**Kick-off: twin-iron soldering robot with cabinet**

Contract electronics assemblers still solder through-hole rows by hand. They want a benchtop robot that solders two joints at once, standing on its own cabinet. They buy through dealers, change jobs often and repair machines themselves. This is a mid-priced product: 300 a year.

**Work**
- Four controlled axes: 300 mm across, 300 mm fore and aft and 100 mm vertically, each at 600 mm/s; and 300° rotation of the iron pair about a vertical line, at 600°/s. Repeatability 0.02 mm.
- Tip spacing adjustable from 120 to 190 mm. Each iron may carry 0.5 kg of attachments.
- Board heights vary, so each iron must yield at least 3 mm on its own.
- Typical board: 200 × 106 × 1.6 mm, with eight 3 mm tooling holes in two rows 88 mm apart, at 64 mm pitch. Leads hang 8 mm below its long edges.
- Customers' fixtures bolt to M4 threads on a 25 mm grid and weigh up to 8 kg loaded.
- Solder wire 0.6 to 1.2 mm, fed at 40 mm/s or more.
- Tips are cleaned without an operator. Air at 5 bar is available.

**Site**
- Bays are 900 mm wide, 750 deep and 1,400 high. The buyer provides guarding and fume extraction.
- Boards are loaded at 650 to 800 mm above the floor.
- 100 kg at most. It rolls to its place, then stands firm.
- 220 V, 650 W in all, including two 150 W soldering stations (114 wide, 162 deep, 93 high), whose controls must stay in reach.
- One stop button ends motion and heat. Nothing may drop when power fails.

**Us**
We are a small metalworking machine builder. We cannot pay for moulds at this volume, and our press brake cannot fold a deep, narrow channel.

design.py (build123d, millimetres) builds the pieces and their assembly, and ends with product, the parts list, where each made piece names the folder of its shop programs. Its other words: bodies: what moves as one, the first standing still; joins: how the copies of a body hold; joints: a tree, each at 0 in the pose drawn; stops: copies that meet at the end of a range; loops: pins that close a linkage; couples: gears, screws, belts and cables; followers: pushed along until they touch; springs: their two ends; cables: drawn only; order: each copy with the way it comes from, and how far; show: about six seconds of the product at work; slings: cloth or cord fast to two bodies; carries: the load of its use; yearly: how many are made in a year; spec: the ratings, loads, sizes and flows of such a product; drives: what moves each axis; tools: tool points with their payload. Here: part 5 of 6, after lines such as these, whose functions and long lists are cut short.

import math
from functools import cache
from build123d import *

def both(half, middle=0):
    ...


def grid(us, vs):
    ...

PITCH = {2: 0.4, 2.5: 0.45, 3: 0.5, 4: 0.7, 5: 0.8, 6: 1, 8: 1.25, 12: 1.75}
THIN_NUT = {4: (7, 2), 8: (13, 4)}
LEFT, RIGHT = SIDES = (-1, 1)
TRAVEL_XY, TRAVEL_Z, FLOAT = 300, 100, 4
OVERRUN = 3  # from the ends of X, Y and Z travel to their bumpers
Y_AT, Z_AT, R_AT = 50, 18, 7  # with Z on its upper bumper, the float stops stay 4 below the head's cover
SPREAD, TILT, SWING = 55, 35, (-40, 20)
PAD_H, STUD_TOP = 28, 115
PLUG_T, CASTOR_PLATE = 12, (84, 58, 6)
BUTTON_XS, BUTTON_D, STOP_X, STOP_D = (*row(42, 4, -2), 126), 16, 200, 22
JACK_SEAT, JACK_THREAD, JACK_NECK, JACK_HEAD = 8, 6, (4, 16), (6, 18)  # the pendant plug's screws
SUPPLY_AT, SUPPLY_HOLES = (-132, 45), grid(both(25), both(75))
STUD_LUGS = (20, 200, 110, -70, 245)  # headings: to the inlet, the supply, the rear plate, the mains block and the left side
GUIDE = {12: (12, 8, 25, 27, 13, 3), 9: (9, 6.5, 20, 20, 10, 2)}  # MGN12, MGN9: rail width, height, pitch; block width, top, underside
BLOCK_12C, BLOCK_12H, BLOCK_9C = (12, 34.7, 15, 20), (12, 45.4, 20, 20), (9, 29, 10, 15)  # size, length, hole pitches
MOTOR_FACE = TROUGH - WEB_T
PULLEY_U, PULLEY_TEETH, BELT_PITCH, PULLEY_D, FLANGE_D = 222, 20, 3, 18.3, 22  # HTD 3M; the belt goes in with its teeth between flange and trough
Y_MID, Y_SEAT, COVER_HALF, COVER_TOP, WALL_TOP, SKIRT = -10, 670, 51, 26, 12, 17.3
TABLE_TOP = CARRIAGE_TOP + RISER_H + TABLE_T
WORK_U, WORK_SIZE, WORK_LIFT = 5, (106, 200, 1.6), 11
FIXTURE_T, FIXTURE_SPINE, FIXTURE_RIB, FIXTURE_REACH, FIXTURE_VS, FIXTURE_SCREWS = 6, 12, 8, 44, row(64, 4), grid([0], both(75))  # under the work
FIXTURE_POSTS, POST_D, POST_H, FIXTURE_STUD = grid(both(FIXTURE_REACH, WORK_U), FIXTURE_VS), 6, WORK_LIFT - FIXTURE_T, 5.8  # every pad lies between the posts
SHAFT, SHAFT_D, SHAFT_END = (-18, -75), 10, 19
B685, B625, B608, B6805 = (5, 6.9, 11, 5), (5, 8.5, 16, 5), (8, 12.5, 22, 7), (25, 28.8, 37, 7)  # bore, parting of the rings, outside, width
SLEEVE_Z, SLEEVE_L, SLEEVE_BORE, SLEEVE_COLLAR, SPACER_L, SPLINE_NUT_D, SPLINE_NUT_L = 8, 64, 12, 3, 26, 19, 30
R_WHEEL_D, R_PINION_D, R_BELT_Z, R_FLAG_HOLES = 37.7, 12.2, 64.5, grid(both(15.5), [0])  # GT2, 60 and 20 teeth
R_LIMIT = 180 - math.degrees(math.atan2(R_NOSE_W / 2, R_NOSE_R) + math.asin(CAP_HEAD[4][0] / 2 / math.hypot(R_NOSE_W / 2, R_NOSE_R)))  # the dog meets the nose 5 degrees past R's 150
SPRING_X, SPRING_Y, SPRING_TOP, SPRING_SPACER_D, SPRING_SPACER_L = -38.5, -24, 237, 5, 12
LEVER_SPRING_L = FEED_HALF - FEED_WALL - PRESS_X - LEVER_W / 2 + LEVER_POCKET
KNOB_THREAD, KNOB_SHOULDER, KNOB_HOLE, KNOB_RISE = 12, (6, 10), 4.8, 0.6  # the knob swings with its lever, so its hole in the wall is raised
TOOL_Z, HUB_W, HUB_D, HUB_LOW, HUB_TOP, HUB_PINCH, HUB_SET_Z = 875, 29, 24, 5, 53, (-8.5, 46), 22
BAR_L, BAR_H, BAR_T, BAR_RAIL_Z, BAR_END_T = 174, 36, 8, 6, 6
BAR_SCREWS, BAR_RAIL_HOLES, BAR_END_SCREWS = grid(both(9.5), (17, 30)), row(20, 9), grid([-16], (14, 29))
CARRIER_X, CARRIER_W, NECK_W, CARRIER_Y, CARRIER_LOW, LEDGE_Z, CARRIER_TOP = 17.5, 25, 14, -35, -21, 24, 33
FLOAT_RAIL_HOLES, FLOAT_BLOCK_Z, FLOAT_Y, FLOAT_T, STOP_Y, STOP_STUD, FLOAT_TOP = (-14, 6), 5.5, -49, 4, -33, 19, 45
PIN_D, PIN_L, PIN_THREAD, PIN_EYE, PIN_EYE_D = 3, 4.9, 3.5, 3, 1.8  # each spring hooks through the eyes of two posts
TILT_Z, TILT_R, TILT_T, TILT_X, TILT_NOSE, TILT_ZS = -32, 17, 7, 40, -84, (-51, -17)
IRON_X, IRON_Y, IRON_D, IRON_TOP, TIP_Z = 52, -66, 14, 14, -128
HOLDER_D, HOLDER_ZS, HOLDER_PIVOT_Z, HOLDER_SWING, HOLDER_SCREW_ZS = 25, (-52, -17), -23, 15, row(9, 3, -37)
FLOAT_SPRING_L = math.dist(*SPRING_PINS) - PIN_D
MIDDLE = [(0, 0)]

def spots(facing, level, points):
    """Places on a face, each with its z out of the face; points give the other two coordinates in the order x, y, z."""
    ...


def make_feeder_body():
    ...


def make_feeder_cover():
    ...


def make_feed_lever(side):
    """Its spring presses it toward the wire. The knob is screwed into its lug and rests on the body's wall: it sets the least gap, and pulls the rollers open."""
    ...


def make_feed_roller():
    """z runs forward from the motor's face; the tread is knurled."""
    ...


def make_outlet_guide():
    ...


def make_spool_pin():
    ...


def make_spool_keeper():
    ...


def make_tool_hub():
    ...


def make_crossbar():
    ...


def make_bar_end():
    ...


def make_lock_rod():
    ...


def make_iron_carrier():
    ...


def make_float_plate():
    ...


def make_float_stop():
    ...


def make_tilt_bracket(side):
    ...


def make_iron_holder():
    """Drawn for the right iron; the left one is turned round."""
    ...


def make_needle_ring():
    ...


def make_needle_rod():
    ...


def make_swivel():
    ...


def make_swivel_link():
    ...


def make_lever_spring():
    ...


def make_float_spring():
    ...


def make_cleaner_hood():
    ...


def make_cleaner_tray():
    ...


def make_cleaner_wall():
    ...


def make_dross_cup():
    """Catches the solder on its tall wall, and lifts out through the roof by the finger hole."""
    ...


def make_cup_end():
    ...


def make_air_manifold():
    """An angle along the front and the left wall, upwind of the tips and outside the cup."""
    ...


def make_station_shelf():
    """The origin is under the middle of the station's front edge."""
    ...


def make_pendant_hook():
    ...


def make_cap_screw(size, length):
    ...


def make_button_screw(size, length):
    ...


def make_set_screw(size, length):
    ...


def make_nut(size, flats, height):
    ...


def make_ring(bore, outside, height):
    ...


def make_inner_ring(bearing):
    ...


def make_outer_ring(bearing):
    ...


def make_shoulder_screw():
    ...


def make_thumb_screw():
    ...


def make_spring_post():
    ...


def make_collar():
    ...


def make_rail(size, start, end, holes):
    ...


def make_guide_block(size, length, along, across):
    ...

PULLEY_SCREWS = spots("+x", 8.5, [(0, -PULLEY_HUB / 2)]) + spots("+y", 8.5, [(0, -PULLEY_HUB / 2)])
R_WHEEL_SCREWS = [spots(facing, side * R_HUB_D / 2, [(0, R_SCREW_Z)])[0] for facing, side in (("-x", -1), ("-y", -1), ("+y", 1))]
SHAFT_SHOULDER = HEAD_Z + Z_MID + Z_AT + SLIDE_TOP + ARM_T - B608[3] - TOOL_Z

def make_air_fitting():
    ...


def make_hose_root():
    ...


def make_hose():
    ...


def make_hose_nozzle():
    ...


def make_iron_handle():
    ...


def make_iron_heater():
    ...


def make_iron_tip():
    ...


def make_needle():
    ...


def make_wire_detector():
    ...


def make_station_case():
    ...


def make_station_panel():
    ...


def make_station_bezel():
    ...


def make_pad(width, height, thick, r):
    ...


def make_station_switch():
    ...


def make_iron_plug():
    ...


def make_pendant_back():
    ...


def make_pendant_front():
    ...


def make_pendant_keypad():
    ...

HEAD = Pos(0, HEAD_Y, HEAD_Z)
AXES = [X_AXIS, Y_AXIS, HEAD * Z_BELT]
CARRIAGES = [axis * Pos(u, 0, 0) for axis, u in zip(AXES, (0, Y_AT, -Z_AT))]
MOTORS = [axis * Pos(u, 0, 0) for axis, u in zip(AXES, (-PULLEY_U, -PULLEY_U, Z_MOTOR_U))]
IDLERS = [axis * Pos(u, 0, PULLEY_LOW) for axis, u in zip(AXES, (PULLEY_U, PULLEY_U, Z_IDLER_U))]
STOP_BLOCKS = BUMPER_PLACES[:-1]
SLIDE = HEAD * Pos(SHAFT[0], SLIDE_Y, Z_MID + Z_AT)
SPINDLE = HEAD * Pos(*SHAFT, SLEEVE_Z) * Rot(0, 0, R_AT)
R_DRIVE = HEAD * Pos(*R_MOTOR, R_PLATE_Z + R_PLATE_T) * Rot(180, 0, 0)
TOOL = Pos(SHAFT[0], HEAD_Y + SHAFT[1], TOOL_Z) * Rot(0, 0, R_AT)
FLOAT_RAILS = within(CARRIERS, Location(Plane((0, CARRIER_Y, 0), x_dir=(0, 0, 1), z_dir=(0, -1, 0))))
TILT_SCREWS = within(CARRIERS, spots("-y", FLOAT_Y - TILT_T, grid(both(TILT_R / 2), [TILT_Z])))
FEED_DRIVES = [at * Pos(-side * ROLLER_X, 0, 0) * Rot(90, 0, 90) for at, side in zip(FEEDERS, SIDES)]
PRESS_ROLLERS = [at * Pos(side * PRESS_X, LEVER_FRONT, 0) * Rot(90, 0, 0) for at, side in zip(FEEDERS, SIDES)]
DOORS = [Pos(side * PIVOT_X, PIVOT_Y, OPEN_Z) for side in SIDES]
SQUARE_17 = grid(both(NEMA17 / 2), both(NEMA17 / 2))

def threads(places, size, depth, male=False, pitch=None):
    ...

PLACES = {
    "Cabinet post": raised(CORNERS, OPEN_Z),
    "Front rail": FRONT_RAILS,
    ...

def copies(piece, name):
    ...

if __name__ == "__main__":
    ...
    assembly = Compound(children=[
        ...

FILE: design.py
        *copies(make_feed_roller(), "Feed roller"),  # Feed roller
        *copies(make_set_screw(3, 4), "Roller set screw"),  # Roller set screw
        *copies(make_feeder_body(), "Feeder body"),  # Feeder body
        *copies(make_cap_screw(3, 30), "Feeder body screw"),  # Feeder body screw
        *copies(make_feed_lever(LEFT), "Left feed lever"),  # Left feed lever
        *copies(make_feed_lever(RIGHT), "Right feed lever"),  # Right feed lever
        *copies(make_shoulder_screw(), "Lever pivot"),  # Lever pivot
        *copies(make_lever_spring(), "Lever spring"),  # Lever spring
        *copies(make_thumb_screw(), "Gap knob"),  # Gap knob
        *copies(make_ring(5.1, 6.8, 1), "Roller shim"),  # Roller shim
        *copies(make_inner_ring(B625), "Pressure inner ring"),  # Pressure inner ring
        *copies(make_outer_ring(B625), "Pressure outer ring"),  # Pressure outer ring
        *copies(make_cap_screw(5, 16), "Pressure screw"),  # Pressure screw
        *copies(make_wire_detector(), "Wire detector"),  # Wire detector
        *copies(make_outlet_guide(), "Outlet guide"),  # Outlet guide
        *copies(make_set_screw(3, 3), "Tube set screw"),  # Tube set screw
        *copies(make_feeder_cover(), "Feeder cover"),  # Feeder cover
        *copies(make_button_screw(3, 12), "Feeder cover screw"),  # Feeder cover screw
        *copies(make_spool_pin(), "Spool pin"),  # Spool pin
        *copies(make_spool_keeper(), "Spool keeper"),  # Spool keeper
        *copies(make_button_screw(5, 16), "Spool screw"),  # Spool screw
        *copies(make_tool_hub(), "Tool hub"),  # Tool hub
        *copies(make_button_screw(3, 25), "Hub pinch screw"),  # Hub pinch screw
        *copies(make_set_screw(4, 8), "Hub set screw"),  # Hub set screw
        *copies(make_crossbar(), "Crossbar"),  # Crossbar
        *copies(make_cap_screw(4, 12), "Crossbar screw"),  # Crossbar screw
        *copies(make_rail(9, *both(BAR_L / 2 - 1), BAR_RAIL_HOLES), "Crossbar rail"),  # Crossbar rail
        *copies(make_cap_screw(3, 8), "Crossbar rail screw"),  # Crossbar rail screw
        *copies(make_guide_block(*BLOCK_9C), "Carrier block"),  # Carrier block
        *copies(make_bar_end(), "Bar end"),  # Bar end
        *copies(make_button_screw(3, 12), "Bar end screw"),  # Bar end screw
        *copies(make_lock_rod(), "Lock rod"),  # Lock rod
        *copies(make_cap_screw(3, 6), "Lock rod screw"),  # Lock rod screw
        *copies(make_collar(), "Collar"),  # Collar
        *copies(make_cap_screw(3, 6), "Collar screw"),  # Collar screw
        *copies(make_iron_carrier(), "Iron carrier"),  # Iron carrier
        *copies(make_button_screw(3, 6), "Carrier screw"),  # Carrier screw
        *copies(make_rail(9, CARRIER_LOW, LEDGE_Z, FLOAT_RAIL_HOLES), "Float rail"),  # Float rail
        *copies(make_cap_screw(3, 6), "Float rail screw"),  # Float rail screw
        *copies(make_guide_block(*BLOCK_9C), "Float block"),  # Float block
        *copies(make_float_plate(), "Float plate"),  # Float plate
        *copies(make_button_screw(3, 5), "Float plate screw"),  # Float plate screw
        *copies(make_float_stop(), "Float stop"),  # Float stop
        *copies(make_nut(4, *THIN_NUT[4]), "Float stop nut"),  # Float stop nut
        *copies(make_spring_post(), "Upper spring pin"),  # Upper spring pin
        *copies(make_spring_post(), "Lower spring pin"),  # Lower spring pin
        *copies(make_float_spring(), "Float spring"),  # Float spring
        *copies(make_tilt_bracket(LEFT), "Left tilt bracket"),  # Left tilt bracket
        *copies(make_tilt_bracket(RIGHT), "Right tilt bracket"),  # Right tilt bracket
        *copies(make_ring(3.2, 7, 0.5), "Tilt washer"),  # Tilt washer
        *copies(make_button_screw(3, 12), "Tilt screw"),  # Tilt screw
        *copies(make_iron_holder(), "Iron holder"),  # Iron holder
        *copies(make_ring(3.2, 7, 0.5), "Swing washer"),  # Swing washer
        *copies(make_button_screw(3, 12), "Swing screw"),  # Swing screw
        *copies(make_cap_screw(3, 8), "Iron screw"),  # Iron screw
        *copies(make_iron_handle(), "Iron handle"),  # Iron handle
        *copies(make_iron_heater(), "Iron heater"),  # Iron heater
        *copies(make_iron_tip(), "Iron tip"),  # Iron tip
        *copies(make_needle_ring(), "Needle ring"),  # Needle ring
        *copies(make_cap_screw(3, 10), "Ring screw"),  # Ring screw
        *copies(make_needle_rod(), "Needle rod"),  # Needle rod
        *copies(make_cap_screw(3, 5), "Needle rod screw"),  # Needle rod screw
        *copies(make_swivel(), "Swivel"),  # Swivel
        *copies(make_cap_screw(3, 6), "Swivel screw"),  # Swivel screw
        *copies(make_swivel_link(), "Swivel link"),  # Swivel link
        *copies(make_set_screw(3, 4), "Link screw"),  # Link screw
        *copies(make_needle(), "Wire needle"),  # Wire needle
        *copies(make_cleaner_hood(), "Cleaner hood"),  # Cleaner hood
        *copies(make_cleaner_tray(), "Cleaner tray"),  # Cleaner tray
        *copies(make_cleaner_wall(), "Cleaner wall"),  # Cleaner wall
        *copies(make_dross_cup(), "Dross cup"),  # Dross cup
        *copies(make_cup_end(), "Cup end"),  # Cup end
        *copies(make_cap_screw(4, 8), "Cleaner screw"),  # Cleaner screw
        *copies(make_air_manifold(), "Air manifold"),  # Air manifold
        *copies(make_set_screw(8, 5), "Manifold plug"),  # Manifold plug
        *copies(make_air_fitting(), "Air fitting"),  # Air fitting
        *copies(make_hose_root(), "Hose root"),  # Hose root
        *copies(make_hose(), "Jointed hose"),  # Jointed hose
        *copies(make_hose_nozzle(), "Hose nozzle"),  # Hose nozzle
        *copies(make_station_shelf(), "Station shelf"),  # Station shelf
        *copies(make_ring(5.3, 10, 1), "Shelf washer"),  # Shelf washer
        *copies(make_button_screw(5, 8), "Shelf screw"),  # Shelf screw
        *copies(make_station_case(), "Station case"),  # Station case
        *copies(make_station_bezel(), "Station bezel"),  # Station bezel
        *copies(make_station_panel(), "Station panel"),  # Station panel
        *copies(make_pad(19, 10, 0.6, 0.5), "Station display"),  # Station display
        *copies(make_pad(10, 6, 3, 2.5), "Station key"),  # Station key
        *copies(make_station_switch(), "Station switch"),  # Station switch
        *copies(make_iron_plug(), "Station plug"),  # Station plug
        *copies(make_pendant_hook(), "Pendant hook"),  # Pendant hook
        *copies(make_button_screw(5, 8), "Hook screw"),  # Hook screw
        *copies(make_pendant_back(), "Pendant back"),  # Pendant back
        *copies(make_pendant_front(), "Pendant front"),  # Pendant front
        *copies(make_pad(43.6, 53.6, 0.8, 2), "Pendant screen"),  # Pendant screen
        *copies(make_pendant_keypad(), "Pendant keypad"),  # Pendant keypad
    ])

# ---------------------------------------------------------------- the product
S235, DC01, DX51D, C45, SPRING = "mild steel S235", "steel DC01", "galvanised steel DX51D", "steel C45", "spring steel"
SS303, SS304, HARD, LAMINATION = "stainless steel 303", "stainless steel 304", "bearing steel 100Cr6", "electrical steel M400-50A"
A5052, A6061, A6063 = "aluminium 5052-H32", "aluminium 6061-T6", "aluminium 6063-T6"
GREY, WHITE, BLACK, SILVER, DARK, STEEL = "#c6c4d2 paint", "#e4e1ea paint", "black paint", "anodised aluminium", "black anodised aluminium", "stainless steel"
FOOT, CASTOR, BASE_FOOT = "levelling foot 70 mm, M12", "swivel castor 50 mm with brake", "rubber foot 40 x 20 with M8 stud"
MOTOR_57, MOTOR_R, MOTOR_FEED = "stepper motor 57 x 56, shaft 8 x 30, 1.2 N m, 24 V 2.8 A", "stepper motor 42 x 48, 0.45 N m, 24 V 1.5 A", "stepper motor 42 x 34, 0.3 N m, 24 V 1.2 A"
MOTOR_Z = MOTOR_57 + ", with power-off brake 0.7 N m, 24 V 4.5 W"
STOP, SHIM, HOSE = "emergency stop button 22 mm, two closed contacts, 24 V 6 A", "shim ring 5 x 7 x 1", "jointed air hose 1/4 inch with round nozzle, sealant on its thread"
IRON, PENDANT = "robot soldering iron 150 W with thermocouple", "teach pendant 5 V, RS232"
STATION = "high-frequency soldering station 220 V 150 W, 50 to 500 C, with fuse and cut-out"


def made(folder, material, finish, tapped=None):
    return {"folder": folder, "material": material, "finish": finish, **({"threads": tapped} if tapped else {})}


def bought(name, finish, material, grams, tapped=None, **more):
    return {"bought": name, "finish": finish, "material": material, "grams": grams, **({"threads": tapped} if tapped else {}), **more}


def standard(name):
    return {"bought": name, "finish": STEEL}


def block_threads(size, length, along, across):
    return threads(spots("+z", GUIDE[size][4], grid(both(along / 2), both(across / 2))), 3, 4)


JACK_POST = bought("D-sub jack post M3", "chrome", "brass C360", 1, threads(spots("+z", 0, MIDDLE), 3, 6, True) + threads(spots("+z", 5, MIDDLE), 3, 4.5))
PIECES = {
    "Cabinet post": made("cabinet_post", S235, GREY),
    "Front rail": made("front_rail", S235, GREY),
    "Rear rail": made("rear_rail", S235, GREY),
    "Side rail": made("side_rail", S235, GREY),
    "Foot plug": made("foot_plug", S235, GREY, threads(spots("+z", PLUG_T, MIDDLE), 12, PLUG_T)),
    "Castor plate": made("castor_plate", S235, GREY),
    "Cabinet top": made("cabinet_top", DC01, GREY),
    "Robot boss": made("robot_boss", S235, GREY),
    "Robot screw": standard("ISO4762 M5x35"),
    "Cabinet floor": made("cabinet_floor", DC01, GREY),
    "Side panel": made("side_panel", DC01, GREY),
    "Rear panel": made("rear_panel", DC01, GREY),
    "Rear panel screw": {"bought": "TAPPING 4.2x9.5"},
    "Left door": made("left_door", DC01, GREY),
    "Right door": made("right_door", DC01, GREY),
    "Lower door bush": bought("nylon bush 5 x 8 x 6, flange 2.5", "black plastic", "PA6", 0.4),
    "Upper door bush": bought("nylon bush 5 x 8 x 6, flange 1.5", "black plastic", "PA6", 0.3),
    "Door strike": made("door_strike", DC01, GREY),
    "Door nut": {"bought": "CLINCH M5"},
    "Door pivot": {"bought": "ISO4017 M5x16"},
    "Door catch": bought("double magnetic door catch 76 mm", "black plastic", "ABS", 25),
    "Catch screw": {"bought": "TAPPING 4.2x19"},
    "Flush pull": bought("snap-in flush pull 96 x 36", "#8b8d96 plastic", "ABS", 18),
    "Foot pad": bought(FOOT, "#22202b plastic", "PA6-GF30", 110),
    "Foot stud": bought(FOOT, "zinc steel", S235, 120, threads(spots("+z", STUD_TOP, MIDDLE), 12, 60, True)),
    "Foot lock nut": standard("ISO4032 M12"),
    "Castor top": bought(CASTOR, "zinc steel", S235, 105),
    "Castor fork": bought(CASTOR, "zinc steel", S235, 210),
    "Castor wheel": bought(CASTOR, "#5c1a24 plastic", "TPU", 55),
    "Castor screw": {"bought": "ISO4017 M6x8"},
    "Left base side": made("left_base_side", A6063, SILVER),
    "Right base side": made("right_base_side", A6063, SILVER),
    "Trunk grommet": bought("push-in cable grommet for a 24 mm hole", "black rubber", "rubber CR", 2),
    "Slot strip": bought("cover strip for 6 mm slot", "light grey plastic", "PVC", 9),
    "Slot nut": bought("T-slot nut bar 80 mm, 2 x M5", "zinc steel", S235, 24, threads(spots("+z", 0, grid([0], both(30))), 5, 4)),
    "Left deck": made("left_deck", A6063, SILVER),
    "Right deck": made("right_deck", A6063, SILVER),
    "Y bed": made("y_bed", A6063, SILVER),
    "Y cover": made("y_cover", A6063, SILVER),
    "Y end plate": made("y_end_plate", SS304, STEEL),
    "Y cover screw": standard("ISO7380 M3x8"),
    "Y end screw": standard("ISO7380 M4x10"),
    "Front plate": made("front_plate", A6061, SILVER),
    "Rear plate": made("rear_plate", A5052, SILVER),
    "Hatch": made("hatch", SS304, STEEL),
    "Hatch screw": standard("ISO7380 M4x6"),
    "Front side screw": standard("ISO4762 M5x20"),
    "Rear side screw": standard("ISO7380 M5x16"),
    "Front deck screw": standard("ISO4762 M4x16"),
    "Rear deck screw": standard("ISO7380 M4x16"),
    "Front panel": made("front_panel", A6063, SILVER),
    "Panel cap": made("panel_cap", SS304, STEEL),
    "Panel screw": standard("ISO7380 M3x8"),
    "Panel cap screw": standard("ISO7380 M4x10"),
    "Push button": bought("metal push button 16 mm, 24 V 2 A", "chrome", SS304, 14, threads(spots("+z", 0, MIDDLE), BUTTON_D, 16, True, 1)),
    "Button nut": bought("panel nut M16x1", "chrome", "brass C360", 3, threads(spots("+z", 3, MIDDLE), BUTTON_D, 3, False, 1)),
    "Stop switch": bought(STOP, "#f0a23a plastic", "PA6", 35, threads(spots("+z", 0, MIDDLE), STOP_D, 14, True, 1.5)),

    "Stop mushroom": bought(STOP, "#e2485a plastic", "ABS", 10),
    "Stop nut": bought("panel ring nut M22x1.5", "black plastic", "PA6", 2, threads(spots("+z", 5, MIDDLE), STOP_D, 5, False, 1.5)),
    "Rocker switch": bought("snap-in rocker switch 22 x 13, 250 V 10 A", "black plastic", "PA6 V0", 7),
    "Pendant socket": bought("D-sub 9 panel socket with hood", "zinc steel", DC01, 12),
    "Socket screw": JACK_POST,
    "Pendant plug": bought("moulded D-sub 9 plug of the pendant lead", "#ee8f2e plastic", "PVC", 22),
    "Pendant plug screw": bought("knurled D-sub thumb screw M3 with moulded head", "#ee8f2e plastic", S235, 3, threads(spots("+z", 0, MIDDLE), 3, JACK_THREAD, True)),
    "Base floor": made("base_floor", DX51D, "zinc steel"),
    "Floor screw": standard("ISO7380 M4x10"),
    "Rubber foot": bought(BASE_FOOT, "black rubber", "rubber NR", 30),
    "Rubber foot stud": bought(BASE_FOOT, "zinc steel", S235, 17, threads(spots("+z", 14, MIDDLE), 8, 14, True)),
    "Rubber foot nut": standard("ISO4032 M8"),
    "Earth stud": standard("ISO7380 M4x16"),
    "Earth nut": standard("ISO4032 M4"),
    "Earth washer": bought("serrated lock washer DIN 6798 A 4.3", STEEL, SS304, 0.15),
    "Earth lug": bought("toothed ring terminal M4 for 1 mm2 earth wire", "zinc steel", "copper", 0.8),
    "Earth screw": standard("ISO7380 M4x8"),
    "Tray standoff": {"bought": "STANDOFF M4x10"},
    "Tray": made("tray", DX51D, "zinc steel"),
    "Tray screw": standard("ISO7380 M4x8"),
    "Power supply": bought("enclosed power supply 110/220 V to 24 V 14.6 A 350 W", "aluminium", A5052, 760, threads(spots("-z", 0, SUPPLY_HOLES), 4, 6)),
    "Supply screw": standard("ISO7380 M4x8"),
    "Stepper driver": bought("microstepping driver 24 V 4 A, set to half current at rest", "black paint", A6063, 180),
    "Terminal strip": bought("pluggable two-row terminal strip, keyed connectors, 34 poles, 24 V 8 A", "green plastic", "PA6 V0", 60),
    "Fuse block": bought("fuse block with six 4 A mini blade fuses and a 0 V bar, 32 V 30 A", "black plastic", "PA6 V0", 40),
    "Mains block": bought("finger-safe barrier terminal strip, 3 screw connectors, 250 V 16 A", "grey plastic", "PA6 V0", 40),
    "Stop relay": bought("flanged power relay, coil 24 V 2 W, contacts 30 A", "black plastic", "PBT-GF30 V0", 90),
    "Heat relay": bought("flanged two-pole relay, coil 24 V 2 W, contacts 250 V 25 A, 4 kV between them", "black plastic", "PBT-GF30 V0", 90),
    "Gear screw": standard("ISO7380 M3x6"),
    "Board standoff": {"bought": "STANDOFF M3x10"},
    "Motion board": made("motion_board", "FR4", "green plastic"),
    "Board screw": standard("ISO7380 M3x6"),
    "Mains inlet": bought("IEC C14 mains inlet with filter and 6.3 A slow fuse, 250 V 10 A", "black plastic", "PA6 V0", 60),
    "Inlet screw": standard("ISO7380 M3x8"),
    "Fan": bought("fan 60 x 15, 24 V 2 W", "black plastic", "PBT-GF30", 45),
    "Fan screw": standard("ISO7380 M4x20"),
    "Cable gland": {"bought": "GLAND M12"},
    "Air regulator": bought("miniature air filter regulator 0.5 MPa with bracket", "light grey paint", "aluminium A380", 180),
    "Regulator screw": standard("ISO7380 M4x8"),
    "Air valve": bought("solenoid valve 2/2, 24 V 3 W", "aluminium", A6061, 110),
    "Valve screw": standard("ISO4762 M3x25"),
    "Guide rail": bought("linear guide rail MGN12 x 410", "steel", HARD, 267),
    "Rail screw": standard("ISO4762 M3x10"),
    "Guide block": bought("linear guide ball block MGN12C", "steel", HARD, 34, block_threads(*BLOCK_12C)),
    "Block screw": standard("ISO4762 M3x8"),
    "Stop block": made("stop_block", A6061, "aluminium"),
    "Bumper": bought("solid rubber buffer pad 12 x 12 x 8, 90 Shore A", "black rubber", "rubber NBR", 1.4),
    "Bumper screw": standard("ISO4762 M4x20"),
    "Axis motor": bought(MOTOR_57, "black paint", LAMINATION, 540),
    "Axis rotor": bought(MOTOR_57, "steel", C45, 180),
    "Z motor": bought(MOTOR_Z, "black paint", LAMINATION, 890),
    "Z rotor": bought(MOTOR_Z, "steel", C45, 180),
    "Axis motor screw": standard("ISO4762 M4x20"),
    "Nut strip": made("nut_strip", S235, "zinc steel"),
    "Drive pulley": bought("timing pulley HTD 3M, 20 teeth, bore 8", "aluminium", A6061, 13, threads(PULLEY_SCREWS, 4, 4.5)),
    "Pulley set screw": {"bought": "ISO4026 M4x5"},
    "Idler": bought("toothed idler HTD 3M, 20 teeth, for two bearings 685", "aluminium", A6061, 9),
    "Idler inner ring": {"bought": "BEARING 685"},
    "Idler outer ring": {"bought": "BEARING 685"},
    "Idler post": made("idler_post", C45, "blackened steel"),
    "Idler spacer": made("idler_spacer", SS303, STEEL),
    "Idler shim": bought(SHIM, "steel", SS304, 0.1),
    "Idler screw": standard("ISO4762 M5x30"),
    "Long belt": bought("steel-cord timing belt HTD 3M x 15, 948 long", "black rubber", "TPU", 35),
    "Z belt": bought("steel-cord timing belt HTD 3M x 15, 435 long", "black rubber", "TPU", 16),
    "Belt anchor": made("belt_anchor", A6061, "aluminium"),
    "Belt plate": made("belt_plate", SS304, STEEL),
    "Belt screw": standard("ISO7380 M3x14"),
    "Anchor screw": standard("ISO4762 M3x10"),
    "Home flag": made("home_flag", SS304, STEEL),
    "Z flag": made("z_flag", SS304, STEEL),
    "Flag screw": standard("ISO7380 M3x6"),
    "Home sensor": bought("fork photo sensor, L type, 24 V NPN 20 mA", "black plastic", "PBT-GF30", 4),
    "Sensor grommet": bought("push-in cable grommet for a 5.5 mm hole", "black rubber", "rubber CR", 0.2),
    "Sensor screw": standard("ISO7380 M3x8"),
    "Y carriage": made("y_carriage", A6061, SILVER),
    "Table riser": made("table_riser", A6061, SILVER),
    "Table": made("table", A6061, "aluminium"),
    "Fixture plate": made("fixture_plate", A5052, DARK, threads(spots("+z", FIXTURE_T, FIXTURE_POSTS), 4, FIXTURE_T)),
    "Fixture screw": standard("ISO7380 M4x12"),
    "Table screw": standard("ISO4762 M4x20"),
    "Fixture post": made("fixture_post", SS303, STEEL, threads(spots("+z", -1.6, MIDDLE), 4, FIXTURE_STUD - 1.6, True)),
    "Work panel": bought("circuit board panel to be soldered", "white plastic", "FR4", 70, prop=True),
    "Left column": made("left_column", A6063, SILVER),
    "Right column": made("right_column", A6063, SILVER),
    "Column screw": standard("ISO4762 M5x10"),
    "Gantry dowel": bought("half-length grooved pin 4 x 12", "steel", C45, 1.2),
    "Column cap": made("column_cap", SS304, STEEL),
    "Column cap screw": standard("ISO7380 M3x8"),
    "Bridge": made("bridge", A6063, SILVER),
    "Bridge grommet": bought("oval cable grommet for a 70 x 11 slot", "black rubber", "rubber CR", 1.2),
    "Bridge screw": standard("ISO4762 M4x16"),
    "Bridge cover": made("bridge_cover", A6063, SILVER),
    "Bridge cover screw": standard("ISO7380 M4x12"),
    "X carriage": made("x_carriage", A6063, SILVER),
    "Head screw": standard("ISO4762 M4x14"),
    "Dowel": bought("half-length grooved pin 3 x 10", "steel", C45, 0.55),
    "Drag chain": bought("drag chain 13 x 23, 19 links, with end brackets and cable grips", "black plastic", "PA6", 133),
    "Chain screw": standard("ISO7380 M3x6"),
    "Head plate": made("head_plate", A6061, SILVER),
    "Head floor": made("head_floor", A6061, SILVER),
    "Head floor screw": standard("ISO4762 M4x16"),
    "Z rail": bought("linear guide rail MGN12 x 160", "steel", HARD, 104),
    "Z rail screw": standard("ISO4762 M3x10"),
    "Z block": bought("linear guide ball block MGN12H", "steel", HARD, 54, block_threads(*BLOCK_12H)),
    "Z carriage": made("z_carriage", A6061, "aluminium"),
    "Z block screw": standard("ISO4762 M3x25"),
    "Lift arm": made("lift_arm", A6061, "aluminium"),
    "Lift arm screw": standard("ISO4762 M4x20"),
    "Lift inner ring": {"bought": "BEARING 608"},
    "Lift outer ring": {"bought": "BEARING 608"},
    "Bearing keeper": made("bearing_keeper", SS304, STEEL),
    "Keeper screw": standard("ISO7380 M3x8"),
    "Z spring": made("z_spring", SPRING, "steel"),
    "Upper spring screw": standard("ISO4762 M4x30"),
    "Upper spring nut": standard("ISO4032 M4"),
    "Spring spacer": bought("round spacer for M3, 5 x 12", "steel", SS303, 1.1),
    "Lower spring screw": standard("ISO7380 M3x20"),
    "Spindle housing": made("spindle_housing", A6061, "aluminium"),
    "Housing screw": standard("ISO4762 M3x12"),
    "Wave washer": bought("wave spring washer 31 x 36.6, 3 free, 2 fitted", "blackened steel", SPRING, 1),
    "Spindle inner ring": {"bought": "BEARING 6805"},
    "Spindle outer ring": {"bought": "BEARING 6805"},
    "Bearing spacer": made("bearing_spacer", A6061, "aluminium"),
    "Outer spacer": made("outer_spacer", A6061, "aluminium"),
    "Spline sleeve": made("spline_sleeve", C45, "blackened steel"),
    "Spline nut": bought("ball spline nut 10 x 19 x 30", "steel", HARD, 32),
    "Spline key screw": {"bought": "ISO4026 M3x4"},
    "Spline shaft": bought("ball spline shaft 10 x 281, ground, with M8 end", "steel", HARD, 160, threads(spots("+z", SHAFT_SHOULDER + SHAFT_END, MIDDLE), 8, 13, True)),
    "Shaft shim": bought("shim ring 8 x 12 x 0.5", "steel", SS304, 0.3),
    "Shaft nut": {"bought": "ISO7040 M8"},
    "R pulley": bought("timing pulley GT2, 60 teeth, bore 25", "aluminium", A6061, 30, threads(R_WHEEL_SCREWS, 4, 5.5) + threads(spots("+z", 21, R_FLAG_HOLES), 2, 6)),
    "R pulley screw": {"bought": "ISO4026 M4x5"},
    "R dog": standard("ISO4762 M4x8"),
    "R flag": made("r_flag", SS304, STEEL),
    "R stop": made("r_stop", A6061, "aluminium"),
    "R flag screw": standard("ISO4762 M2x5"),
    "R belt": bought("endless timing belt GT2 x 6, 168 long", "black rubber", "rubber CR", 2),
    "Motor post": made("motor_post", A6061, "aluminium"),
    "Post screw": standard("ISO4762 M4x14"),
    "R motor plate": made("r_motor_plate", A6061, "aluminium"),
    "R motor": bought(MOTOR_R, "black paint", LAMINATION, 290, threads(spots("+z", 0, SQUARE_17), 3, 4.5)),
    "R rotor": bought(MOTOR_R, "steel", C45, 80),
    "R motor screw": standard("ISO7380 M3x8"),
    "R pinion": bought("timing pulley GT2, 20 teeth, bore 5", "aluminium", A6061, 6, threads(spots("+x", 8, [(0, 4)]), 3, 5.5)),
    "R pinion screw": {"bought": "ISO4026 M3x5"},
    "Head terminals": bought("pluggable two-row terminal block, keyed connectors, 30 poles, 24 V 8 A", "green plastic", "PA6 V0", 50),
    "Terminal screw": standard("ISO7380 M3x8"),
    "Head back": made("head_back", DC01, WHITE),
    "Head back screw": standard("ISO7380 M4x10"),
    "Chain bracket": made("chain_bracket", DC01, WHITE),
    "Back nut": {"bought": "CLINCH M4"},
    "Socket nut": {"bought": "CLINCH M3"},
    "Head socket": bought("D-sub 25 panel socket, 5 A", "zinc steel", DC01, 14),
    "Jack post": JACK_POST,
    "Head plug": bought("D-sub 25 plug with side-entry hood and cable clamp, 5 A", "grey plastic", "ABS V0", 28),
    "Head plug screw": standard("ISO4762 M3x6"),
    "Chain nut": {"bought": "CLINCH M3"},
    "Chain bracket screw": standard("ISO7380 M4x6"),
    "Head cover": made("head_cover", DC01, WHITE),
    "Head cheek": made("head_cheek", DC01, WHITE),
    "Head flank": made("head_flank", DC01, WHITE),
    "Cheek grommet": bought("push-in cable grommet for a 14 mm hole", "black rubber", "rubber CR", 0.4),
    "Lead clip": bought("self-adhesive cable clip for 4.5 mm cable", "white plastic", "PA6", 1),
    "Head lid": made("head_lid", DC01, WHITE),
    "Head cover screw": standard("ISO7380 M3x8"),
    "Left wing": made("left_wing", S235, WHITE),
    "Right wing": made("right_wing", S235, WHITE),
    "Wing screw": standard("ISO7380 M4x12"),
    "Left feeder plate": made("left_feeder_plate", A6061, SILVER),
    "Right feeder plate": made("right_feeder_plate", A6061, SILVER),
    "Feeder mount screw": standard("ISO7380 M4x6"),
    "Feed motor": bought(MOTOR_FEED, "black paint", LAMINATION, 180, threads(spots("+z", 0, SQUARE_17), 3, 4.5)),
    "Feed rotor": bought(MOTOR_FEED, "steel", C45, 45),
    "Feed motor screw": standard("ISO7380 M3x6"),
    "Feed roller": made("feed_roller", C45, "steel"),
    "Roller set screw": {"bought": "ISO4026 M3x4"},
    "Feeder body": made("feeder_body", A6061, SILVER),
    "Feeder body screw": standard("ISO4762 M3x30"),
    "Left feed lever": made("left_feed_lever", A6061, "aluminium"),
    "Right feed lever": made("right_feed_lever", A6061, "aluminium"),
    "Lever pivot": bought("shoulder screw 5 x 25, M4", "steel", SS303, 6, threads(spots("+z", -25.2, MIDDLE), 4, 4.8, True)),
    "Lever spring": made("lever_spring", SPRING, "steel"),
    "Gap knob": bought("raised knurled thumb screw M3x12, shoulder 6 x 10, with nylon locking patch", STEEL, SS303, 8, threads(spots("+z", 0, MIDDLE), 3, KNOB_THREAD, True)),
    "Roller shim": bought(SHIM, "steel", SS304, 0.1),
    "Pressure inner ring": {"bought": "BEARING 625"},
    "Pressure outer ring": {"bought": "BEARING 625"},
    "Pressure screw": standard("ISO4762 M5x16"),
    "Wire detector": bought("solder wire run-out and jam sensor 24 V with M6 guide tube", "white plastic", "acetal (POM)", 6, threads(spots("+z", 0, MIDDLE), 6, 6, True)),
    "Outlet guide": made("outlet_guide", "acetal (POM)", "white plastic"),
    "Tube set screw": {"bought": "ISO4026 M3x3"},
    "Feeder cover": made("feeder_cover", A5052, SILVER),
    "Feeder cover screw": standard("ISO7380 M3x12"),
    "Spool pin": made("spool_pin", A6061, SILVER),
    "Spool keeper": made("spool_keeper", A6061, SILVER),
    "Spool screw": standard("ISO7380 M5x16"),
    "Tool hub": made("tool_hub", A6061, SILVER),
    "Hub pinch screw": standard("ISO7380 M3x25"),
    "Hub set screw": {"bought": "ISO4026 M4x8"},
    "Crossbar": made("crossbar", A6061, SILVER),
    "Crossbar screw": standard("ISO4762 M4x12"),
    "Crossbar rail": bought("linear guide rail MGN9 x 172", "steel", HARD, 65),
    "Crossbar rail screw": standard("ISO4762 M3x8"),
    "Carrier block": bought("linear guide ball block MGN9C", "steel", HARD, 16, block_threads(*BLOCK_9C)),
    "Bar end": made("bar_end", A6061, SILVER),
    "Bar end screw": standard("ISO7380 M3x12"),
    "Lock rod": made("lock_rod", SS303, STEEL),
    "Lock rod screw": standard("ISO4762 M3x6"),
    "Collar": bought("shaft collar 5 x 10 x 6, M3", STEEL, SS303, 3, threads(spots("-y", -5, MIDDLE), 3, 2.5)),
    "Collar screw": standard("ISO4762 M3x6"),
    "Iron carrier": made("iron_carrier", A6061, SILVER),
    "Carrier screw": standard("ISO7380 M3x6"),
    "Float rail": bought("linear guide rail MGN9 x 45", "steel", HARD, 17),
    "Float rail screw": standard("ISO4762 M3x6"),
    "Float block": bought("linear guide ball block MGN9C", "steel", HARD, 16, block_threads(*BLOCK_9C)),
    "Float plate": made("float_plate", A6061, SILVER, threads(spots("+z", FLOAT_TOP, [(0, STOP_Y)]), 4, 8)),
    "Float plate screw": standard("ISO7380 M3x5"),
    "Float stop": made("float_stop", SS303, STEEL, threads(spots("+z", 17.5, MIDDLE), 4, 17.5, True)),
    "Float stop nut": standard("ISO4035 M4"),
    "Upper spring pin": bought("spring post M2 with eye, 3 x 5", STEEL, SS303, 0.3, threads(spots("+z", 0, MIDDLE), 2, PIN_THREAD, True)),
    "Lower spring pin": bought("spring post M2 with eye, 3 x 5", STEEL, SS303, 0.3, threads(spots("+z", 0, MIDDLE), 2, PIN_THREAD, True)),
    "Float spring": made("float_spring", SPRING, "steel"),
    "Left tilt bracket": made("left_tilt_bracket", A6061, SILVER),
    "Right tilt bracket": made("right_tilt_bracket", A6061, SILVER),
    "Tilt washer": standard("ISO7089 M3"),
    "Tilt screw": standard("ISO7380 M3x12"),
    "Iron holder": made("iron_holder", A6061, SILVER),
    "Swing washer": standard("ISO7089 M3"),
    "Swing screw": standard("ISO7380 M3x12"),
    "Iron screw": standard("ISO4762 M3x8"),
    "Iron handle": bought(IRON, SILVER, A6061, 35),
    "Iron heater": bought(IRON, STEEL, SS304, 28),
    "Iron tip": bought(IRON, "blackened steel", "copper", 6),
    "Needle ring": made("needle_ring", A6061, SILVER),
    "Ring screw": standard("ISO4762 M3x10"),
    "Needle rod": made("needle_rod", SS303, STEEL),
    "Needle rod screw": standard("ISO4762 M3x5"),
    "Swivel": made("swivel", SS303, STEEL),
    "Swivel screw": standard("ISO4762 M3x6"),
    "Swivel link": made("swivel_link", SS303, STEEL),
    "Link screw": {"bought": "ISO4026 M3x4"},
    "Wire needle": bought("solder wire guide needle, bore 1.7", STEEL, SS304, 3),
    "Cleaner hood": made("cleaner_hood", DC01, BLACK),
    "Cleaner tray": made("cleaner_tray", DC01, BLACK),
    "Cleaner wall": made("cleaner_wall", DC01, BLACK),
    "Dross cup": made("dross_cup", DC01, "blackened steel"),
    "Cup end": made("cup_end", DC01, "blackened steel"),
    "Cleaner screw": standard("ISO4762 M4x8"),
    "Air manifold": made("air_manifold", A6061, DARK),
    "Manifold plug": bought("screw plug M8 with sealant on its thread", "steel", SS303, 1.6, threads(spots("+z", 0, MIDDLE), 8, 5, True)),
    "Air fitting": bought("push-in fitting M8 for 4 mm tube, with sealant on its thread", "chrome", "brass C360", 9, threads(spots("+z", 0, MIDDLE), 8, 8, True)),
    "Hose root": bought(HOSE, "#e8703f plastic", "acetal (POM)", 3, threads(spots("+z", 0, MIDDLE), 8, 8, True)),
    "Jointed hose": bought(HOSE, "#1f24a8 plastic", "acetal (POM)", 16),
    "Hose nozzle": bought(HOSE, "#e8703f plastic", "acetal (POM)", 2),
    "Station shelf": made("station_shelf", SS304, STEEL),
    "Shelf washer": standard("ISO7089 M5"),
    "Shelf screw": standard("ISO7380 M5x8"),
    "Station case": bought(STATION, "#4d4b4c paint", A6063, 1400),
    "Station bezel": bought(STATION, "#595679 plastic", "ABS V0", 60),
    "Station panel": bought(STATION, "#b4b2d0 plastic", "PC V0", 12),
    "Station display": bought(STATION, "#43161d plastic", "PC", 0.2),
    "Station key": bought(STATION, "#2e7391 plastic", "ABS", 1),
    "Station switch": bought(STATION, "black plastic", "PA6 V0", 5),
    "Station plug": bought(STATION, "black plastic", "PVC", 17),
    "Pendant hook": made("pendant_hook", SS304, STEEL),
    "Hook screw": standard("ISO7380 M5x8"),
    "Pendant back": bought(PENDANT, "#d9793a plastic", "ABS", 130),
    "Pendant front": bought(PENDANT, "#3f3d47 plastic", "ABS", 150),
    "Pendant screen": bought(PENDANT, "#8f8a80 plastic", "PC", 15),
    "Pendant keypad": bought(PENDANT, "#c3cdea plastic", "PET", 10),
}


def each(*names):
    return share(0, 1, *names)


def share(k, parts, *names):
    """The k-th of so many equal shares of each piece's copies."""
    return [f"{name}-{n + 1}" for name in names for n in range(k * len(PLACES[name]) // parts, (k + 1) * len(PLACES[name]) // parts)]


def place_of(copy):
    name, _, number = copy.rpartition("-")
    return PLACES[name][int(number) - 1]


def point(frame, x=0, y=0, z=0):
    return [round(v, 4) for v in (frame * Pos(x, y, z)).position]


def way(frame, x=0, y=0, z=1):
    return [round(v, 6) for v in ((frame * Pos(x, y, z)).position - frame.position).normalized()]


HANDS, PAIR = ("Left", "Right"), ((0, "left"), (1, "right"))
BELTS = ("Long belt-1", "Long belt-2", "Z belt-1")
AXIS_MOTORS = [share(0, 2, "Axis motor", "Axis rotor"), share(1, 2, "Axis motor", "Axis rotor"), each("Z motor", "Z rotor")]
ON_WEB = ("Axis motor screw", "Nut strip", "Idler post", "Idler inner ring", "Idler spacer", "Idler shim", "Idler screw")
ON_BELT = ("Belt anchor", "Belt plate", "Belt screw", "Anchor screw")
BODIES = {
    "frame": [],
    **{f"{hand.lower()} door": [f"{hand} door-1", *share(k, 2, "Door strike", "Door nut", "Door pivot"), *each("Flush pull")[:k]] for k, hand in enumerate(HANDS)},
    "table": each("Y carriage", "Table riser", "Table", "Table screw", "Fixture plate", "Fixture screw", "Fixture post", "Work panel")
    + share(1, 2, "Guide block", "Block screw", "Home flag") + share(1, 3, *ON_BELT),
    "head": each("X carriage", "Head screw", "Dowel", "Head plate", "Head floor", "Head floor screw", "Z rail", "Z rail screw", "Z motor", "Z belt", "Z spring", "Upper spring screw", "Upper spring nut",
                 "Spindle housing", "Housing screw", "Wave washer", "Spindle outer ring", "Outer spacer", "R belt", "Motor post", "Post screw", "R motor plate", "R motor", "R motor screw",
                 "Head terminals", "Terminal screw", "Head back", "Head back screw", "Chain bracket", "Chain bracket screw", "Head cover", "Head cheek", "Head lid",
                 "Head flank", "Lead clip", "Back nut", "Socket nut", "Head socket", "Jack post", "Head plug", "Head plug screw", "Chain nut", "Head cover screw", "Cheek grommet", "R stop",
                 "Left wing", "Right wing", "Wing screw", "Left feeder plate", "Right feeder plate", "Feeder mount screw", "Feed motor", "Feed motor screw",
                 "Feeder body", "Feeder body screw", "Lever pivot", "Lever spring",
                 "Wire detector", "Outlet guide", "Tube set screw", "Feeder cover", "Feeder cover screw", "Spool pin", "Spool keeper", "Spool screw")
    + share(0, 2, "Guide block", "Block screw", "Home flag") + share(0, 3, *ON_BELT) + share(2, 3, *ON_WEB) + share(1, 2, "Home sensor", "Sensor screw", "Chain screw")
    + share(8, 9, "Stop block", "Bumper screw") + share(4, 5, "Bumper"),
    "lift": each("Z carriage", "Z block", "Z block screw", "Lift arm", "Lift arm screw", "Lift outer ring", "Bearing keeper", "Keeper screw", "Spring spacer", "Lower spring screw", "Z flag", "Flag screw")
    + share(2, 3, *ON_BELT),
    "sleeve": each("Spline sleeve", "Spline nut", "Spline key screw", "Spindle inner ring", "Bearing spacer", "R pulley", "R pulley screw", "R dog", "R flag", "R flag screw"),
    "tool": each("Spline shaft", "Lift inner ring", "Shaft shim", "Shaft nut", "Tool hub", "Hub pinch screw", "Hub set screw", "Crossbar", "Crossbar screw", "Crossbar rail",
                 "Crossbar rail screw", "Bar end", "Bar end screw", "Lock rod", "Lock rod screw"),
    **{f"{hand} carrier": share(k, 2, "Carrier block", "Collar", "Collar screw", "Iron carrier", "Carrier screw", "Float rail", "Float rail screw", "Lower spring pin", "Float spring") for k, hand in PAIR},
    **{f"{hand} float": share(k, 2, "Float block", "Float plate", "Float plate screw", "Float stop", "Float stop nut", "Upper spring pin", "Tilt washer", "Tilt screw") for k, hand in PAIR},
    **{f"{hand} bracket": [f"{HANDS[k]} tilt bracket-1"] for k, hand in PAIR},
    **{f"{hand} iron": share(k, 2, "Iron holder", "Swing washer", "Swing screw", "Iron screw", "Iron handle", "Iron heater", "Iron tip", "Needle ring", "Ring screw",
                             "Needle rod", "Needle rod screw", "Swivel", "Swivel screw", "Swivel link", "Link screw", "Wire needle") for k, hand in PAIR},
    **{f"{hand} knob": share(k, 2, "Gap knob") for k, hand in PAIR},
    **{f"{hand} lever": [f"{HANDS[k]} feed lever-1", *share(k, 2, "Roller shim", "Pressure inner ring", "Pressure screw")] for k, hand in PAIR},
    **{f"{axis} rotor": AXIS_MOTORS[k][1:] + share(k, 3, "Drive pulley", "Pulley set screw") for k, axis in enumerate("XYZ")},
    **{f"{axis} idler": share(k, 3, "Idler", "Idler outer ring") for k, axis in enumerate("XYZ")},
    "R rotor": each("R rotor", "R pinion", "R pinion screw"),
    **{f"{hand.lower()} feed roller": share(k, 2, "Feed rotor", "Feed roller", "Roller set screw") for k, hand in enumerate(HANDS)},
    **{f"{hand.lower()} pressure roller": share(k, 2, "Pressure outer ring") for k, hand in enumerate(HANDS)},
}


def hinge(name, on, moves, frame, **more):
    return {"name": name, "type": "hinge", "on": on, "moves": moves, "at": point(frame), "axis": way(frame), **more}


def slide(name, on, moves, frame, axis, span, **more):
    return {"name": name, "type": "slide", "on": on, "moves": moves, "at": point(frame), "axis": axis, "range": list(span), **more}


ABOVE, BELOW, FRONT, BEHIND, BESIDE = [0, 0, 1], [0, 0, -1], [0, -1, 0], [0, 1, 0], ([-1, 0, 0], [1, 0, 0])
DOOR_SWING, KNOB_TURNS, LEVER_SWING = 125, (-1000, 9 * 360), (-0.45, 3.5)  # screwed in, a knob holds the rollers 1.6 apart; pulled, it opens them to 2.1
X_RANGE, Y_RANGE, Z_RANGE, R_RANGE = both(TRAVEL_XY / 2 + OVERRUN), both(TRAVEL_XY / 2 + OVERRUN, Y_AT), both(TRAVEL_Z / 2 + OVERRUN, -Z_AT), both(round(R_LIMIT, 1), -R_AT)
TOUCH, PRESS = Y_SEAT + TABLE_TOP + WORK_LIFT + WORK_SIZE[2] - TOOL_Z - TIP_Z, 1.5  # Z at which the tips meet the work, and how far they then float
JOINTS = [
    slide("X", "frame", "head", CARRIAGES[0], BESIDE[1], X_RANGE, after={"Z": TRAVEL_Z / 2 - Z_AT}),  # the irons lift before they cross the cleaner's rim
    slide("Y", "frame", "table", CARRIAGES[1], BEHIND, Y_RANGE),
    slide("Z", "head", "lift", SLIDE, ABOVE, Z_RANGE, after={"X": TRAVEL_XY / 2, "Y": Y_AT - TRAVEL_XY / 2}),  # over the table, the work ends the stroke
    hinge("R", "head", "sleeve", SPINDLE * Pos(0, 0, SLEEVE_L / 2), range=list(R_RANGE)),
    slide("spline", "sleeve", "tool", SPINDLE, ABOVE, Z_RANGE),
    *[hinge(f"{axis} motor", on, f"{axis} rotor", at * Pos(0, 0, MOTOR_FACE)) for axis, on, at in zip("XYZ", ("frame", "frame", "head"), MOTORS)],
    *[hinge(f"{axis} idler", on, f"{axis} idler", at) for axis, on, at in zip("XYZ", ("frame", "frame", "head"), IDLERS)],
    hinge("R motor", "head", "R rotor", R_DRIVE * Rot(180, 0, 0)),
    *[hinge(f"{hand} feed", "head", f"{hand} feed roller", at) for hand, at in zip(("left", "right"), FEED_DRIVES)],
    *[hinge(f"{hand} knob", f"{hand} lever", f"{hand} knob", PLACES["Gap knob"][k], type="screw", pitch=PITCH[3], range=list(KNOB_TURNS), comes_out=True) for k, hand in PAIR],
    *[hinge(f"{hand} lever", "head", f"{hand} lever", PLACES["Lever pivot"][k] * Pos(0, 0, -12), range=sorted(SIDES[k] * turn for turn in LEVER_SWING)) for k, hand in PAIR],
    *[hinge(f"{hand} pressure", f"{hand} lever", f"{hand} pressure roller", at * Pos(0, 0, 3.5)) for hand, at in zip(("left", "right"), PRESS_ROLLERS)],
    *[slide(f"{hand} spread", "tool", f"{hand} carrier", PLACES["Carrier block"][k], way(TOOL, SIDES[k], 0, 0), (0, SPREAD), holds_by=[f"Collar screw-{2 * k + 1}", "Lock rod-1"]) for k, hand in PAIR],
    *[slide(f"{hand} float", f"{hand} carrier", f"{hand} float", FLOAT_RAILS[k], ABOVE, (0, FLOAT)) for k, hand in PAIR],
    *[hinge(f"{hand} tilt", f"{hand} float", f"{hand} bracket", TILT_SCREWS[k + 1], range=list(both(TILT)), holds_by=[f"Tilt washer-{3 * k + 1}", f"{HANDS[k]} tilt bracket-1"],
            after={f"{hand} spread": SPREAD, "Z": TRAVEL_Z / 2 - Z_AT}) for k, hand in PAIR],
    *[hinge(f"{hand} swing", f"{hand} bracket", f"{hand} iron", TOOL * spots("+x", SIDES[k] * TILT_X, [(IRON_Y, HOLDER_PIVOT_Z)])[0], range=list(SWING),
            holds_by=[f"Swing washer-{2 * k + 2}", f"{HANDS[k]} tilt bracket-1"]) for k, hand in PAIR],
    hinge("left door", "frame", "left door", DOORS[0], range=[-DOOR_SWING, 0], holds_by=["Left door-1", "Door catch-1"]),
    hinge("right door", "frame", "right door", DOORS[1], range=[0, DOOR_SWING], holds_by=["Right door-1", "Door catch-1"]),
]
COUPLES = [
    *[{"follows": f"{axis} motor", "drive": axis, "between": [f"Drive pulley-{k + 1}", f"Belt anchor-{k + 1}"], "belt": BELTS[k], "ratio": sign * 360 / (PULLEY_TEETH * BELT_PITCH)}
      for k, (axis, sign) in enumerate(zip("XYZ", (-1, 1, 1)))],
    *[{"follows": f"{axis} idler", "drive": f"{axis} motor", "between": [f"Idler-{k + 1}", f"Drive pulley-{k + 1}"], "belt": BELTS[k]} for k, axis in enumerate("XYZ")],
    {"follows": "R motor", "drive": "R", "between": ["R pinion-1", "R pulley-1"], "belt": "R belt-1"},
]
SPRINGS = [
    {"copy": "Z spring-1", "from": ["head", point(HEAD, SPRING_X, SPRING_Y, SPRING_TOP - 2)], "to": ["lift", point(place_of("Z spring-1"))]},
    *[{"copy": copy, "from": [f"{hand} carrier", point(place_of(copy))], "to": [f"{hand} float", point(place_of(copy), z=FLOAT_SPRING_L)]} for k, hand in PAIR for copy in share(k, 2, "Float spring")],
    *[{"copy": copy, "from": ["head", point(place_of(copy))], "to": [f"{hand} lever", point(place_of(copy), z=LEVER_SPRING_L)]} for k, hand in PAIR for copy in share(k, 2, "Lever spring")],
]


# Order of assembly
def put(copies, source=None, travel=60, **more):
    return [{"put": [copies] if isinstance(copies, str) else copies, **({"from": source, "travel": travel} if source else {}), **more}]


def fit(copies, travel=40, sign=1):
    """Screws, nuts and fittings come in along their own axes."""
    ways = {}
    for copy in copies:
        ways.setdefault(tuple(way(place_of(copy), z=sign)), []).append(copy)
    return [step for source, group in ways.items() for step in put(group, list(source), travel)]


def group(name, steps, source=None, travel=60, **more):
    return [{"group": name, "steps": steps}, *put(f"@{name}", source, travel, **more)]


def belt_axis_steps(k):
    """The clamped belt goes slack over the motor's pulley; the idler is lowered between its strands and slid into the loop's end, and the motor is then drawn out."""
    name, out, back, end = "XYZ"[k], way(AXES[k]), way(AXES[k], z=-1), way(AXES[k], -1, 0, 0)
    own = lambda *names: share(k, 3, *names)
    rings = list(zip(own("Idler inner ring"), own("Idler outer ring")))
    flag = put(share(k, 2, "Home flag"), way(AXES[k], 0, -1, 0)) if k < 2 else []
    return [
        *fit(share(k, 4, "Home sensor"), 60), *fit(share(k, 4, "Sensor screw"), 60), *put(own("Nut strip"), end, 110),
        *group(f"{name} motor", [*put(AXIS_MOTORS[k]), *fit(own("Drive pulley")), *fit(own("Pulley set screw"))], back, 90),
        *fit(own("Axis motor screw"), 110),
        *group(f"{name} belt", [*put(own("Belt anchor")), *flag, *put(BELTS[k], back), *put(own("Belt plate"), way(AXES[k], 0, 1, 0)), *fit(own("Belt screw"))], out),
        *put(own("Idler post"), out),
        *group(f"{name} idler", [*put(own("Idler")), *put(list(rings[0]), back), *put(own("Idler spacer"), out), *put(list(rings[1]), out)], path=[[30 * v for v in end], [60 * v for v in out]]),
        *fit(own("Idler shim")), *fit(own("Idler screw"), 70),
    ]


def stop_steps(*numbers):
    count = len(STOP_BLOCKS)
    return [step for n in numbers for step in (*fit(share(n, count, "Stop block")), *fit(share(n, count, "Bumper screw"), 60), *fit([f"Bumper-{n + 1}"]))]


def long_axis_steps(k):
    blocks = share(k, 2, "Guide block")
    return [*fit(share(k, 2, "Guide rail")), *fit(share(k, 2, "Rail screw", "Sensor grommet"), 60), *belt_axis_steps(k),
            *put(blocks[:2], way(AXES[k], -1, 0, 0), 350), *put(blocks[2:], way(AXES[k], 1, 0, 0), 350), *stop_steps(*range(4 * k, 4 * k + 4)),
            *fit([f"{'XY'[k]} carriage-1"], 60), *fit(share(k, 2, "Block screw") + share(k, 3, "Anchor screw"))]


def feeder_steps(k):
    own = lambda *names: share(k, 2, *names)
    lever = [*put(f"{HANDS[k]} feed lever-1"), *fit(own("Roller shim")), *put(own("Pressure inner ring", "Pressure outer ring"), FRONT), *fit(own("Pressure screw"))]
    return group(f"{HANDS[k]} feeder", [
        *put(f"{HANDS[k]} feeder plate-1"), *put(own("Feed motor", "Feed rotor"), BEHIND), *fit(own("Feed motor screw")), *fit(own("Feed roller")), *fit(own("Roller set screw"), 160),
        *group(f"{HANDS[k]} lever", lever, FRONT), *fit(own("Lever pivot"), 60), *put(own("Lever spring"), BESIDE[k]), *put(own("Feeder body"), FRONT), *fit(own("Feeder body screw"), 60),
        *fit(own("Wire detector"), 160), *put(own("Outlet guide"), BELOW), *fit(own("Tube set screw")), *put(own("Feeder cover"), FRONT), *fit(own("Feeder cover screw")), *fit(own("Gap knob")),
        *fit(own("Spool pin"), 60), *fit(own("Spool keeper")), *fit(own("Spool screw"), 60)], FRONT, 140)


def iron_steps(k):
    own, ahead, left = lambda *names: share(k, 2, *names), way(TOOL, 0, -1, 0), way(TOOL, -1, 0, 0)
    aim = [*put(own("Swivel link")), *put(own("Swivel"), left), *fit(own("Link screw")), *fit(own("Wire needle"), 60), *fit(own("Swivel screw")[1:])]
    return group(f"{HANDS[k]} iron", [
        *put(f"{HANDS[k]} tilt bracket-1"), *put(own("Iron holder"), ABOVE), *fit(own("Swing washer"), 60), *fit(own("Swing screw"), 60), *put(own("Iron handle", "Iron heater", "Iron tip"), BELOW, 90), *fit(own("Iron screw")),
        *put(own("Needle ring"), BELOW, 90), *fit(own("Ring screw")), *put(own("Needle rod"), ABOVE, 120), *fit(own("Needle rod screw")),
        *group(f"{HANDS[k]} needle", aim, BELOW), *fit(own("Swivel screw")[:1], 70)], ahead)


CABINET_STEPS = [
    *put(each("Cabinet post")), *put(each("Foot plug"), BELOW), *put(["Side rail-1", "Side rail-3"], BELOW), *put(["Front rail-1", "Rear rail-1"], BELOW),
    *put(each("Castor plate"), BELOW), *put("Cabinet floor-1", ABOVE, 450), *put(["Side rail-2", "Side rail-4"], ABOVE), *put(["Front rail-2", "Rear rail-2"], ABOVE),
    *put("Side panel-1", BESIDE[0]), *put("Side panel-2", BESIDE[1]), *put("Cabinet top-1", ABOVE), *put(each("Robot boss"), ABOVE),
    *[step for k in range(4) for step in put(share(k, 4, "Castor top", "Castor fork", "Castor wheel"), BELOW)],
    *[step for k, side in enumerate(SIDES) for step in put(each("Castor screw")[k::2], path=[[0, 0, -8.5], [0, side * 130, 0]])],
    *[step for k in range(4) for step in group(f"foot {k + 1}", [*put(share(k, 4, "Foot pad", "Foot stud")), *fit(share(k, 4, "Foot lock nut"), 60)], BELOW, 130)],
    *put(each("Lower door bush"), path=[[0, 0, 15], [0, -40, 0]]), *put(each("Upper door bush"), path=[[0, 0, -15], [0, -40, 0]]), *put("Door catch-1", FRONT), *fit(each("Catch screw")),
    *[step for k, hand in enumerate(HANDS) for step in group(f"{hand} door", [*put(f"{hand} door-1"), *put(share(k, 2, "Door strike"), BEHIND), *fit(share(k, 2, "Door nut")), *put("Flush pull-1", FRONT)[:k]], FRONT)],
    *fit(each("Door pivot")),
]
TRAY_STEPS = [
    *put("Tray-1"), *put(each("Board standoff"), BELOW), *fit(each("Power supply")), *fit(each("Supply screw")), *fit(each("Stepper driver", "Terminal strip", "Fuse block", "Mains block", "Stop relay", "Heat relay"), 70),
    *fit(each("Gear screw"), 70), *fit(each("Motion board"), 70), *fit(each("Board screw"), 70),
]
BASE_STEPS = [  # the decks stay off until all is wired
    *put("Y bed-1"), *long_axis_steps(1), *put("Front plate-1", FRONT), *fit(share(1, 3, "Front deck screw")),
    *put("Left base side-1", BESIDE[0]), *put("Right base side-1", BESIDE[1]), *fit(each("Front side screw")), *put(each("Slot strip"), BEHIND, 550), *put(each("Slot nut"), BEHIND, 150),
    *fit(each("Rocker switch", "Pendant socket") + each("Earth washer")[1:]), *fit(each("Earth lug")[-2:]), *fit(each("Socket screw") + each("Earth screw")[1:]),
    *put("Trunk grommet-1", path=[[30, 0, 0], [0, 0, -80]]),
    *group("rear plate", [*put("Rear plate-1"), *fit(each("Mains inlet", "Fan", "Cable gland") + ["Earth washer-1"], 60), *fit(each("Earth lug")[-3:-2], 60),
                          *fit(each("Inlet screw", "Fan screw") + ["Earth screw-1"], 60)], BEHIND),
    *fit(each("Rear side screw") + share(1, 3, "Rear deck screw"), 80), *put(each("Air regulator", "Air valve"), BEHIND), *fit(each("Regulator screw", "Valve screw"), 70),
    *group("floor", [*put("Base floor-1"), *put(each("Tray standoff"), BELOW), *[step for k in range(4) for step in put(share(k, 4, "Rubber foot", "Rubber foot stud"), BELOW)],
                     *fit(each("Earth stud")), *fit(each("Rubber foot nut") + ["Earth nut-1"]), *[step for lug in each("Earth lug")[:len(STUD_LUGS)] for step in fit([lug])], *fit(["Earth nut-2"]),
                     *group("tray", TRAY_STEPS, ABOVE), *fit(each("Tray screw"), 80)], BELOW, 90),
    *fit(each("Floor screw")),
]
COLUMN_STEPS = [[*group(f"{hand} column", [*put(f"{hand} column-1"), *fit(share(k, 2, "Gantry dowel"), sign=-1)], BESIDE[k]), *fit(share(k, 2, "Column screw"))] for k, hand in enumerate(HANDS)]
GANTRY_STEPS = [
    *COLUMN_STEPS[0], *group("bridge", [*put("Bridge-1"), *fit(each("Bridge grommet")), *long_axis_steps(0)], path=[[10, 0, 0], [0, 0, 100]]), *fit(share(0, 2, "Bridge screw")),
    *COLUMN_STEPS[1], *fit(share(1, 2, "Bridge screw")), *fit(each("Column cap")), *fit(each("Column cap screw")), *put("Bridge cover-1", FRONT), *fit(each("Bridge cover screw")),
]

SLEEVE_STEPS = [
    *put("Spline sleeve-1"), *put("Spline nut-1", ABOVE, 70), *put("Spline nut-2", ABOVE), *fit(each("Spline key screw")),
    *put(["Spindle inner ring-1", "Spindle outer ring-1"], ABOVE, 70), *put(each("Bearing spacer", "Outer spacer"), ABOVE, 70), *put(["Spindle inner ring-2", "Spindle outer ring-2"], ABOVE),
]
R_MOTOR_STEPS = [
    *put(each("R motor", "R rotor")), *fit(each("R pinion")), *fit(each("R pinion screw")), *put("R motor plate-1", BELOW), *fit(each("R motor screw"), 60),
]
SPINDLE_STEPS = [
    *put("Head floor-1"), *put("Bumper-10", ABOVE), *fit(each("Wave washer")), *group("sleeve", SLEEVE_STEPS, ABOVE), *put("Spindle housing-1", ABOVE, 70), *fit(each("Housing screw")),
    *fit(each("R pulley")), *fit(each("R pulley screw", "R dog")), *fit(each("R flag")), *fit(each("R flag screw")), *fit(each("Motor post"), 80),
    *group("R stop", [*put("R stop-1"), *fit(share(3, 4, "Home sensor")), *fit(share(3, 4, "Sensor screw"))], FRONT), *fit(each("Post screw")[:4]),
    *group("R motor", R_MOTOR_STEPS, ABOVE), *put("R belt-1", in_place="wound"), *fit(each("Post screw")[4:], 70),
]
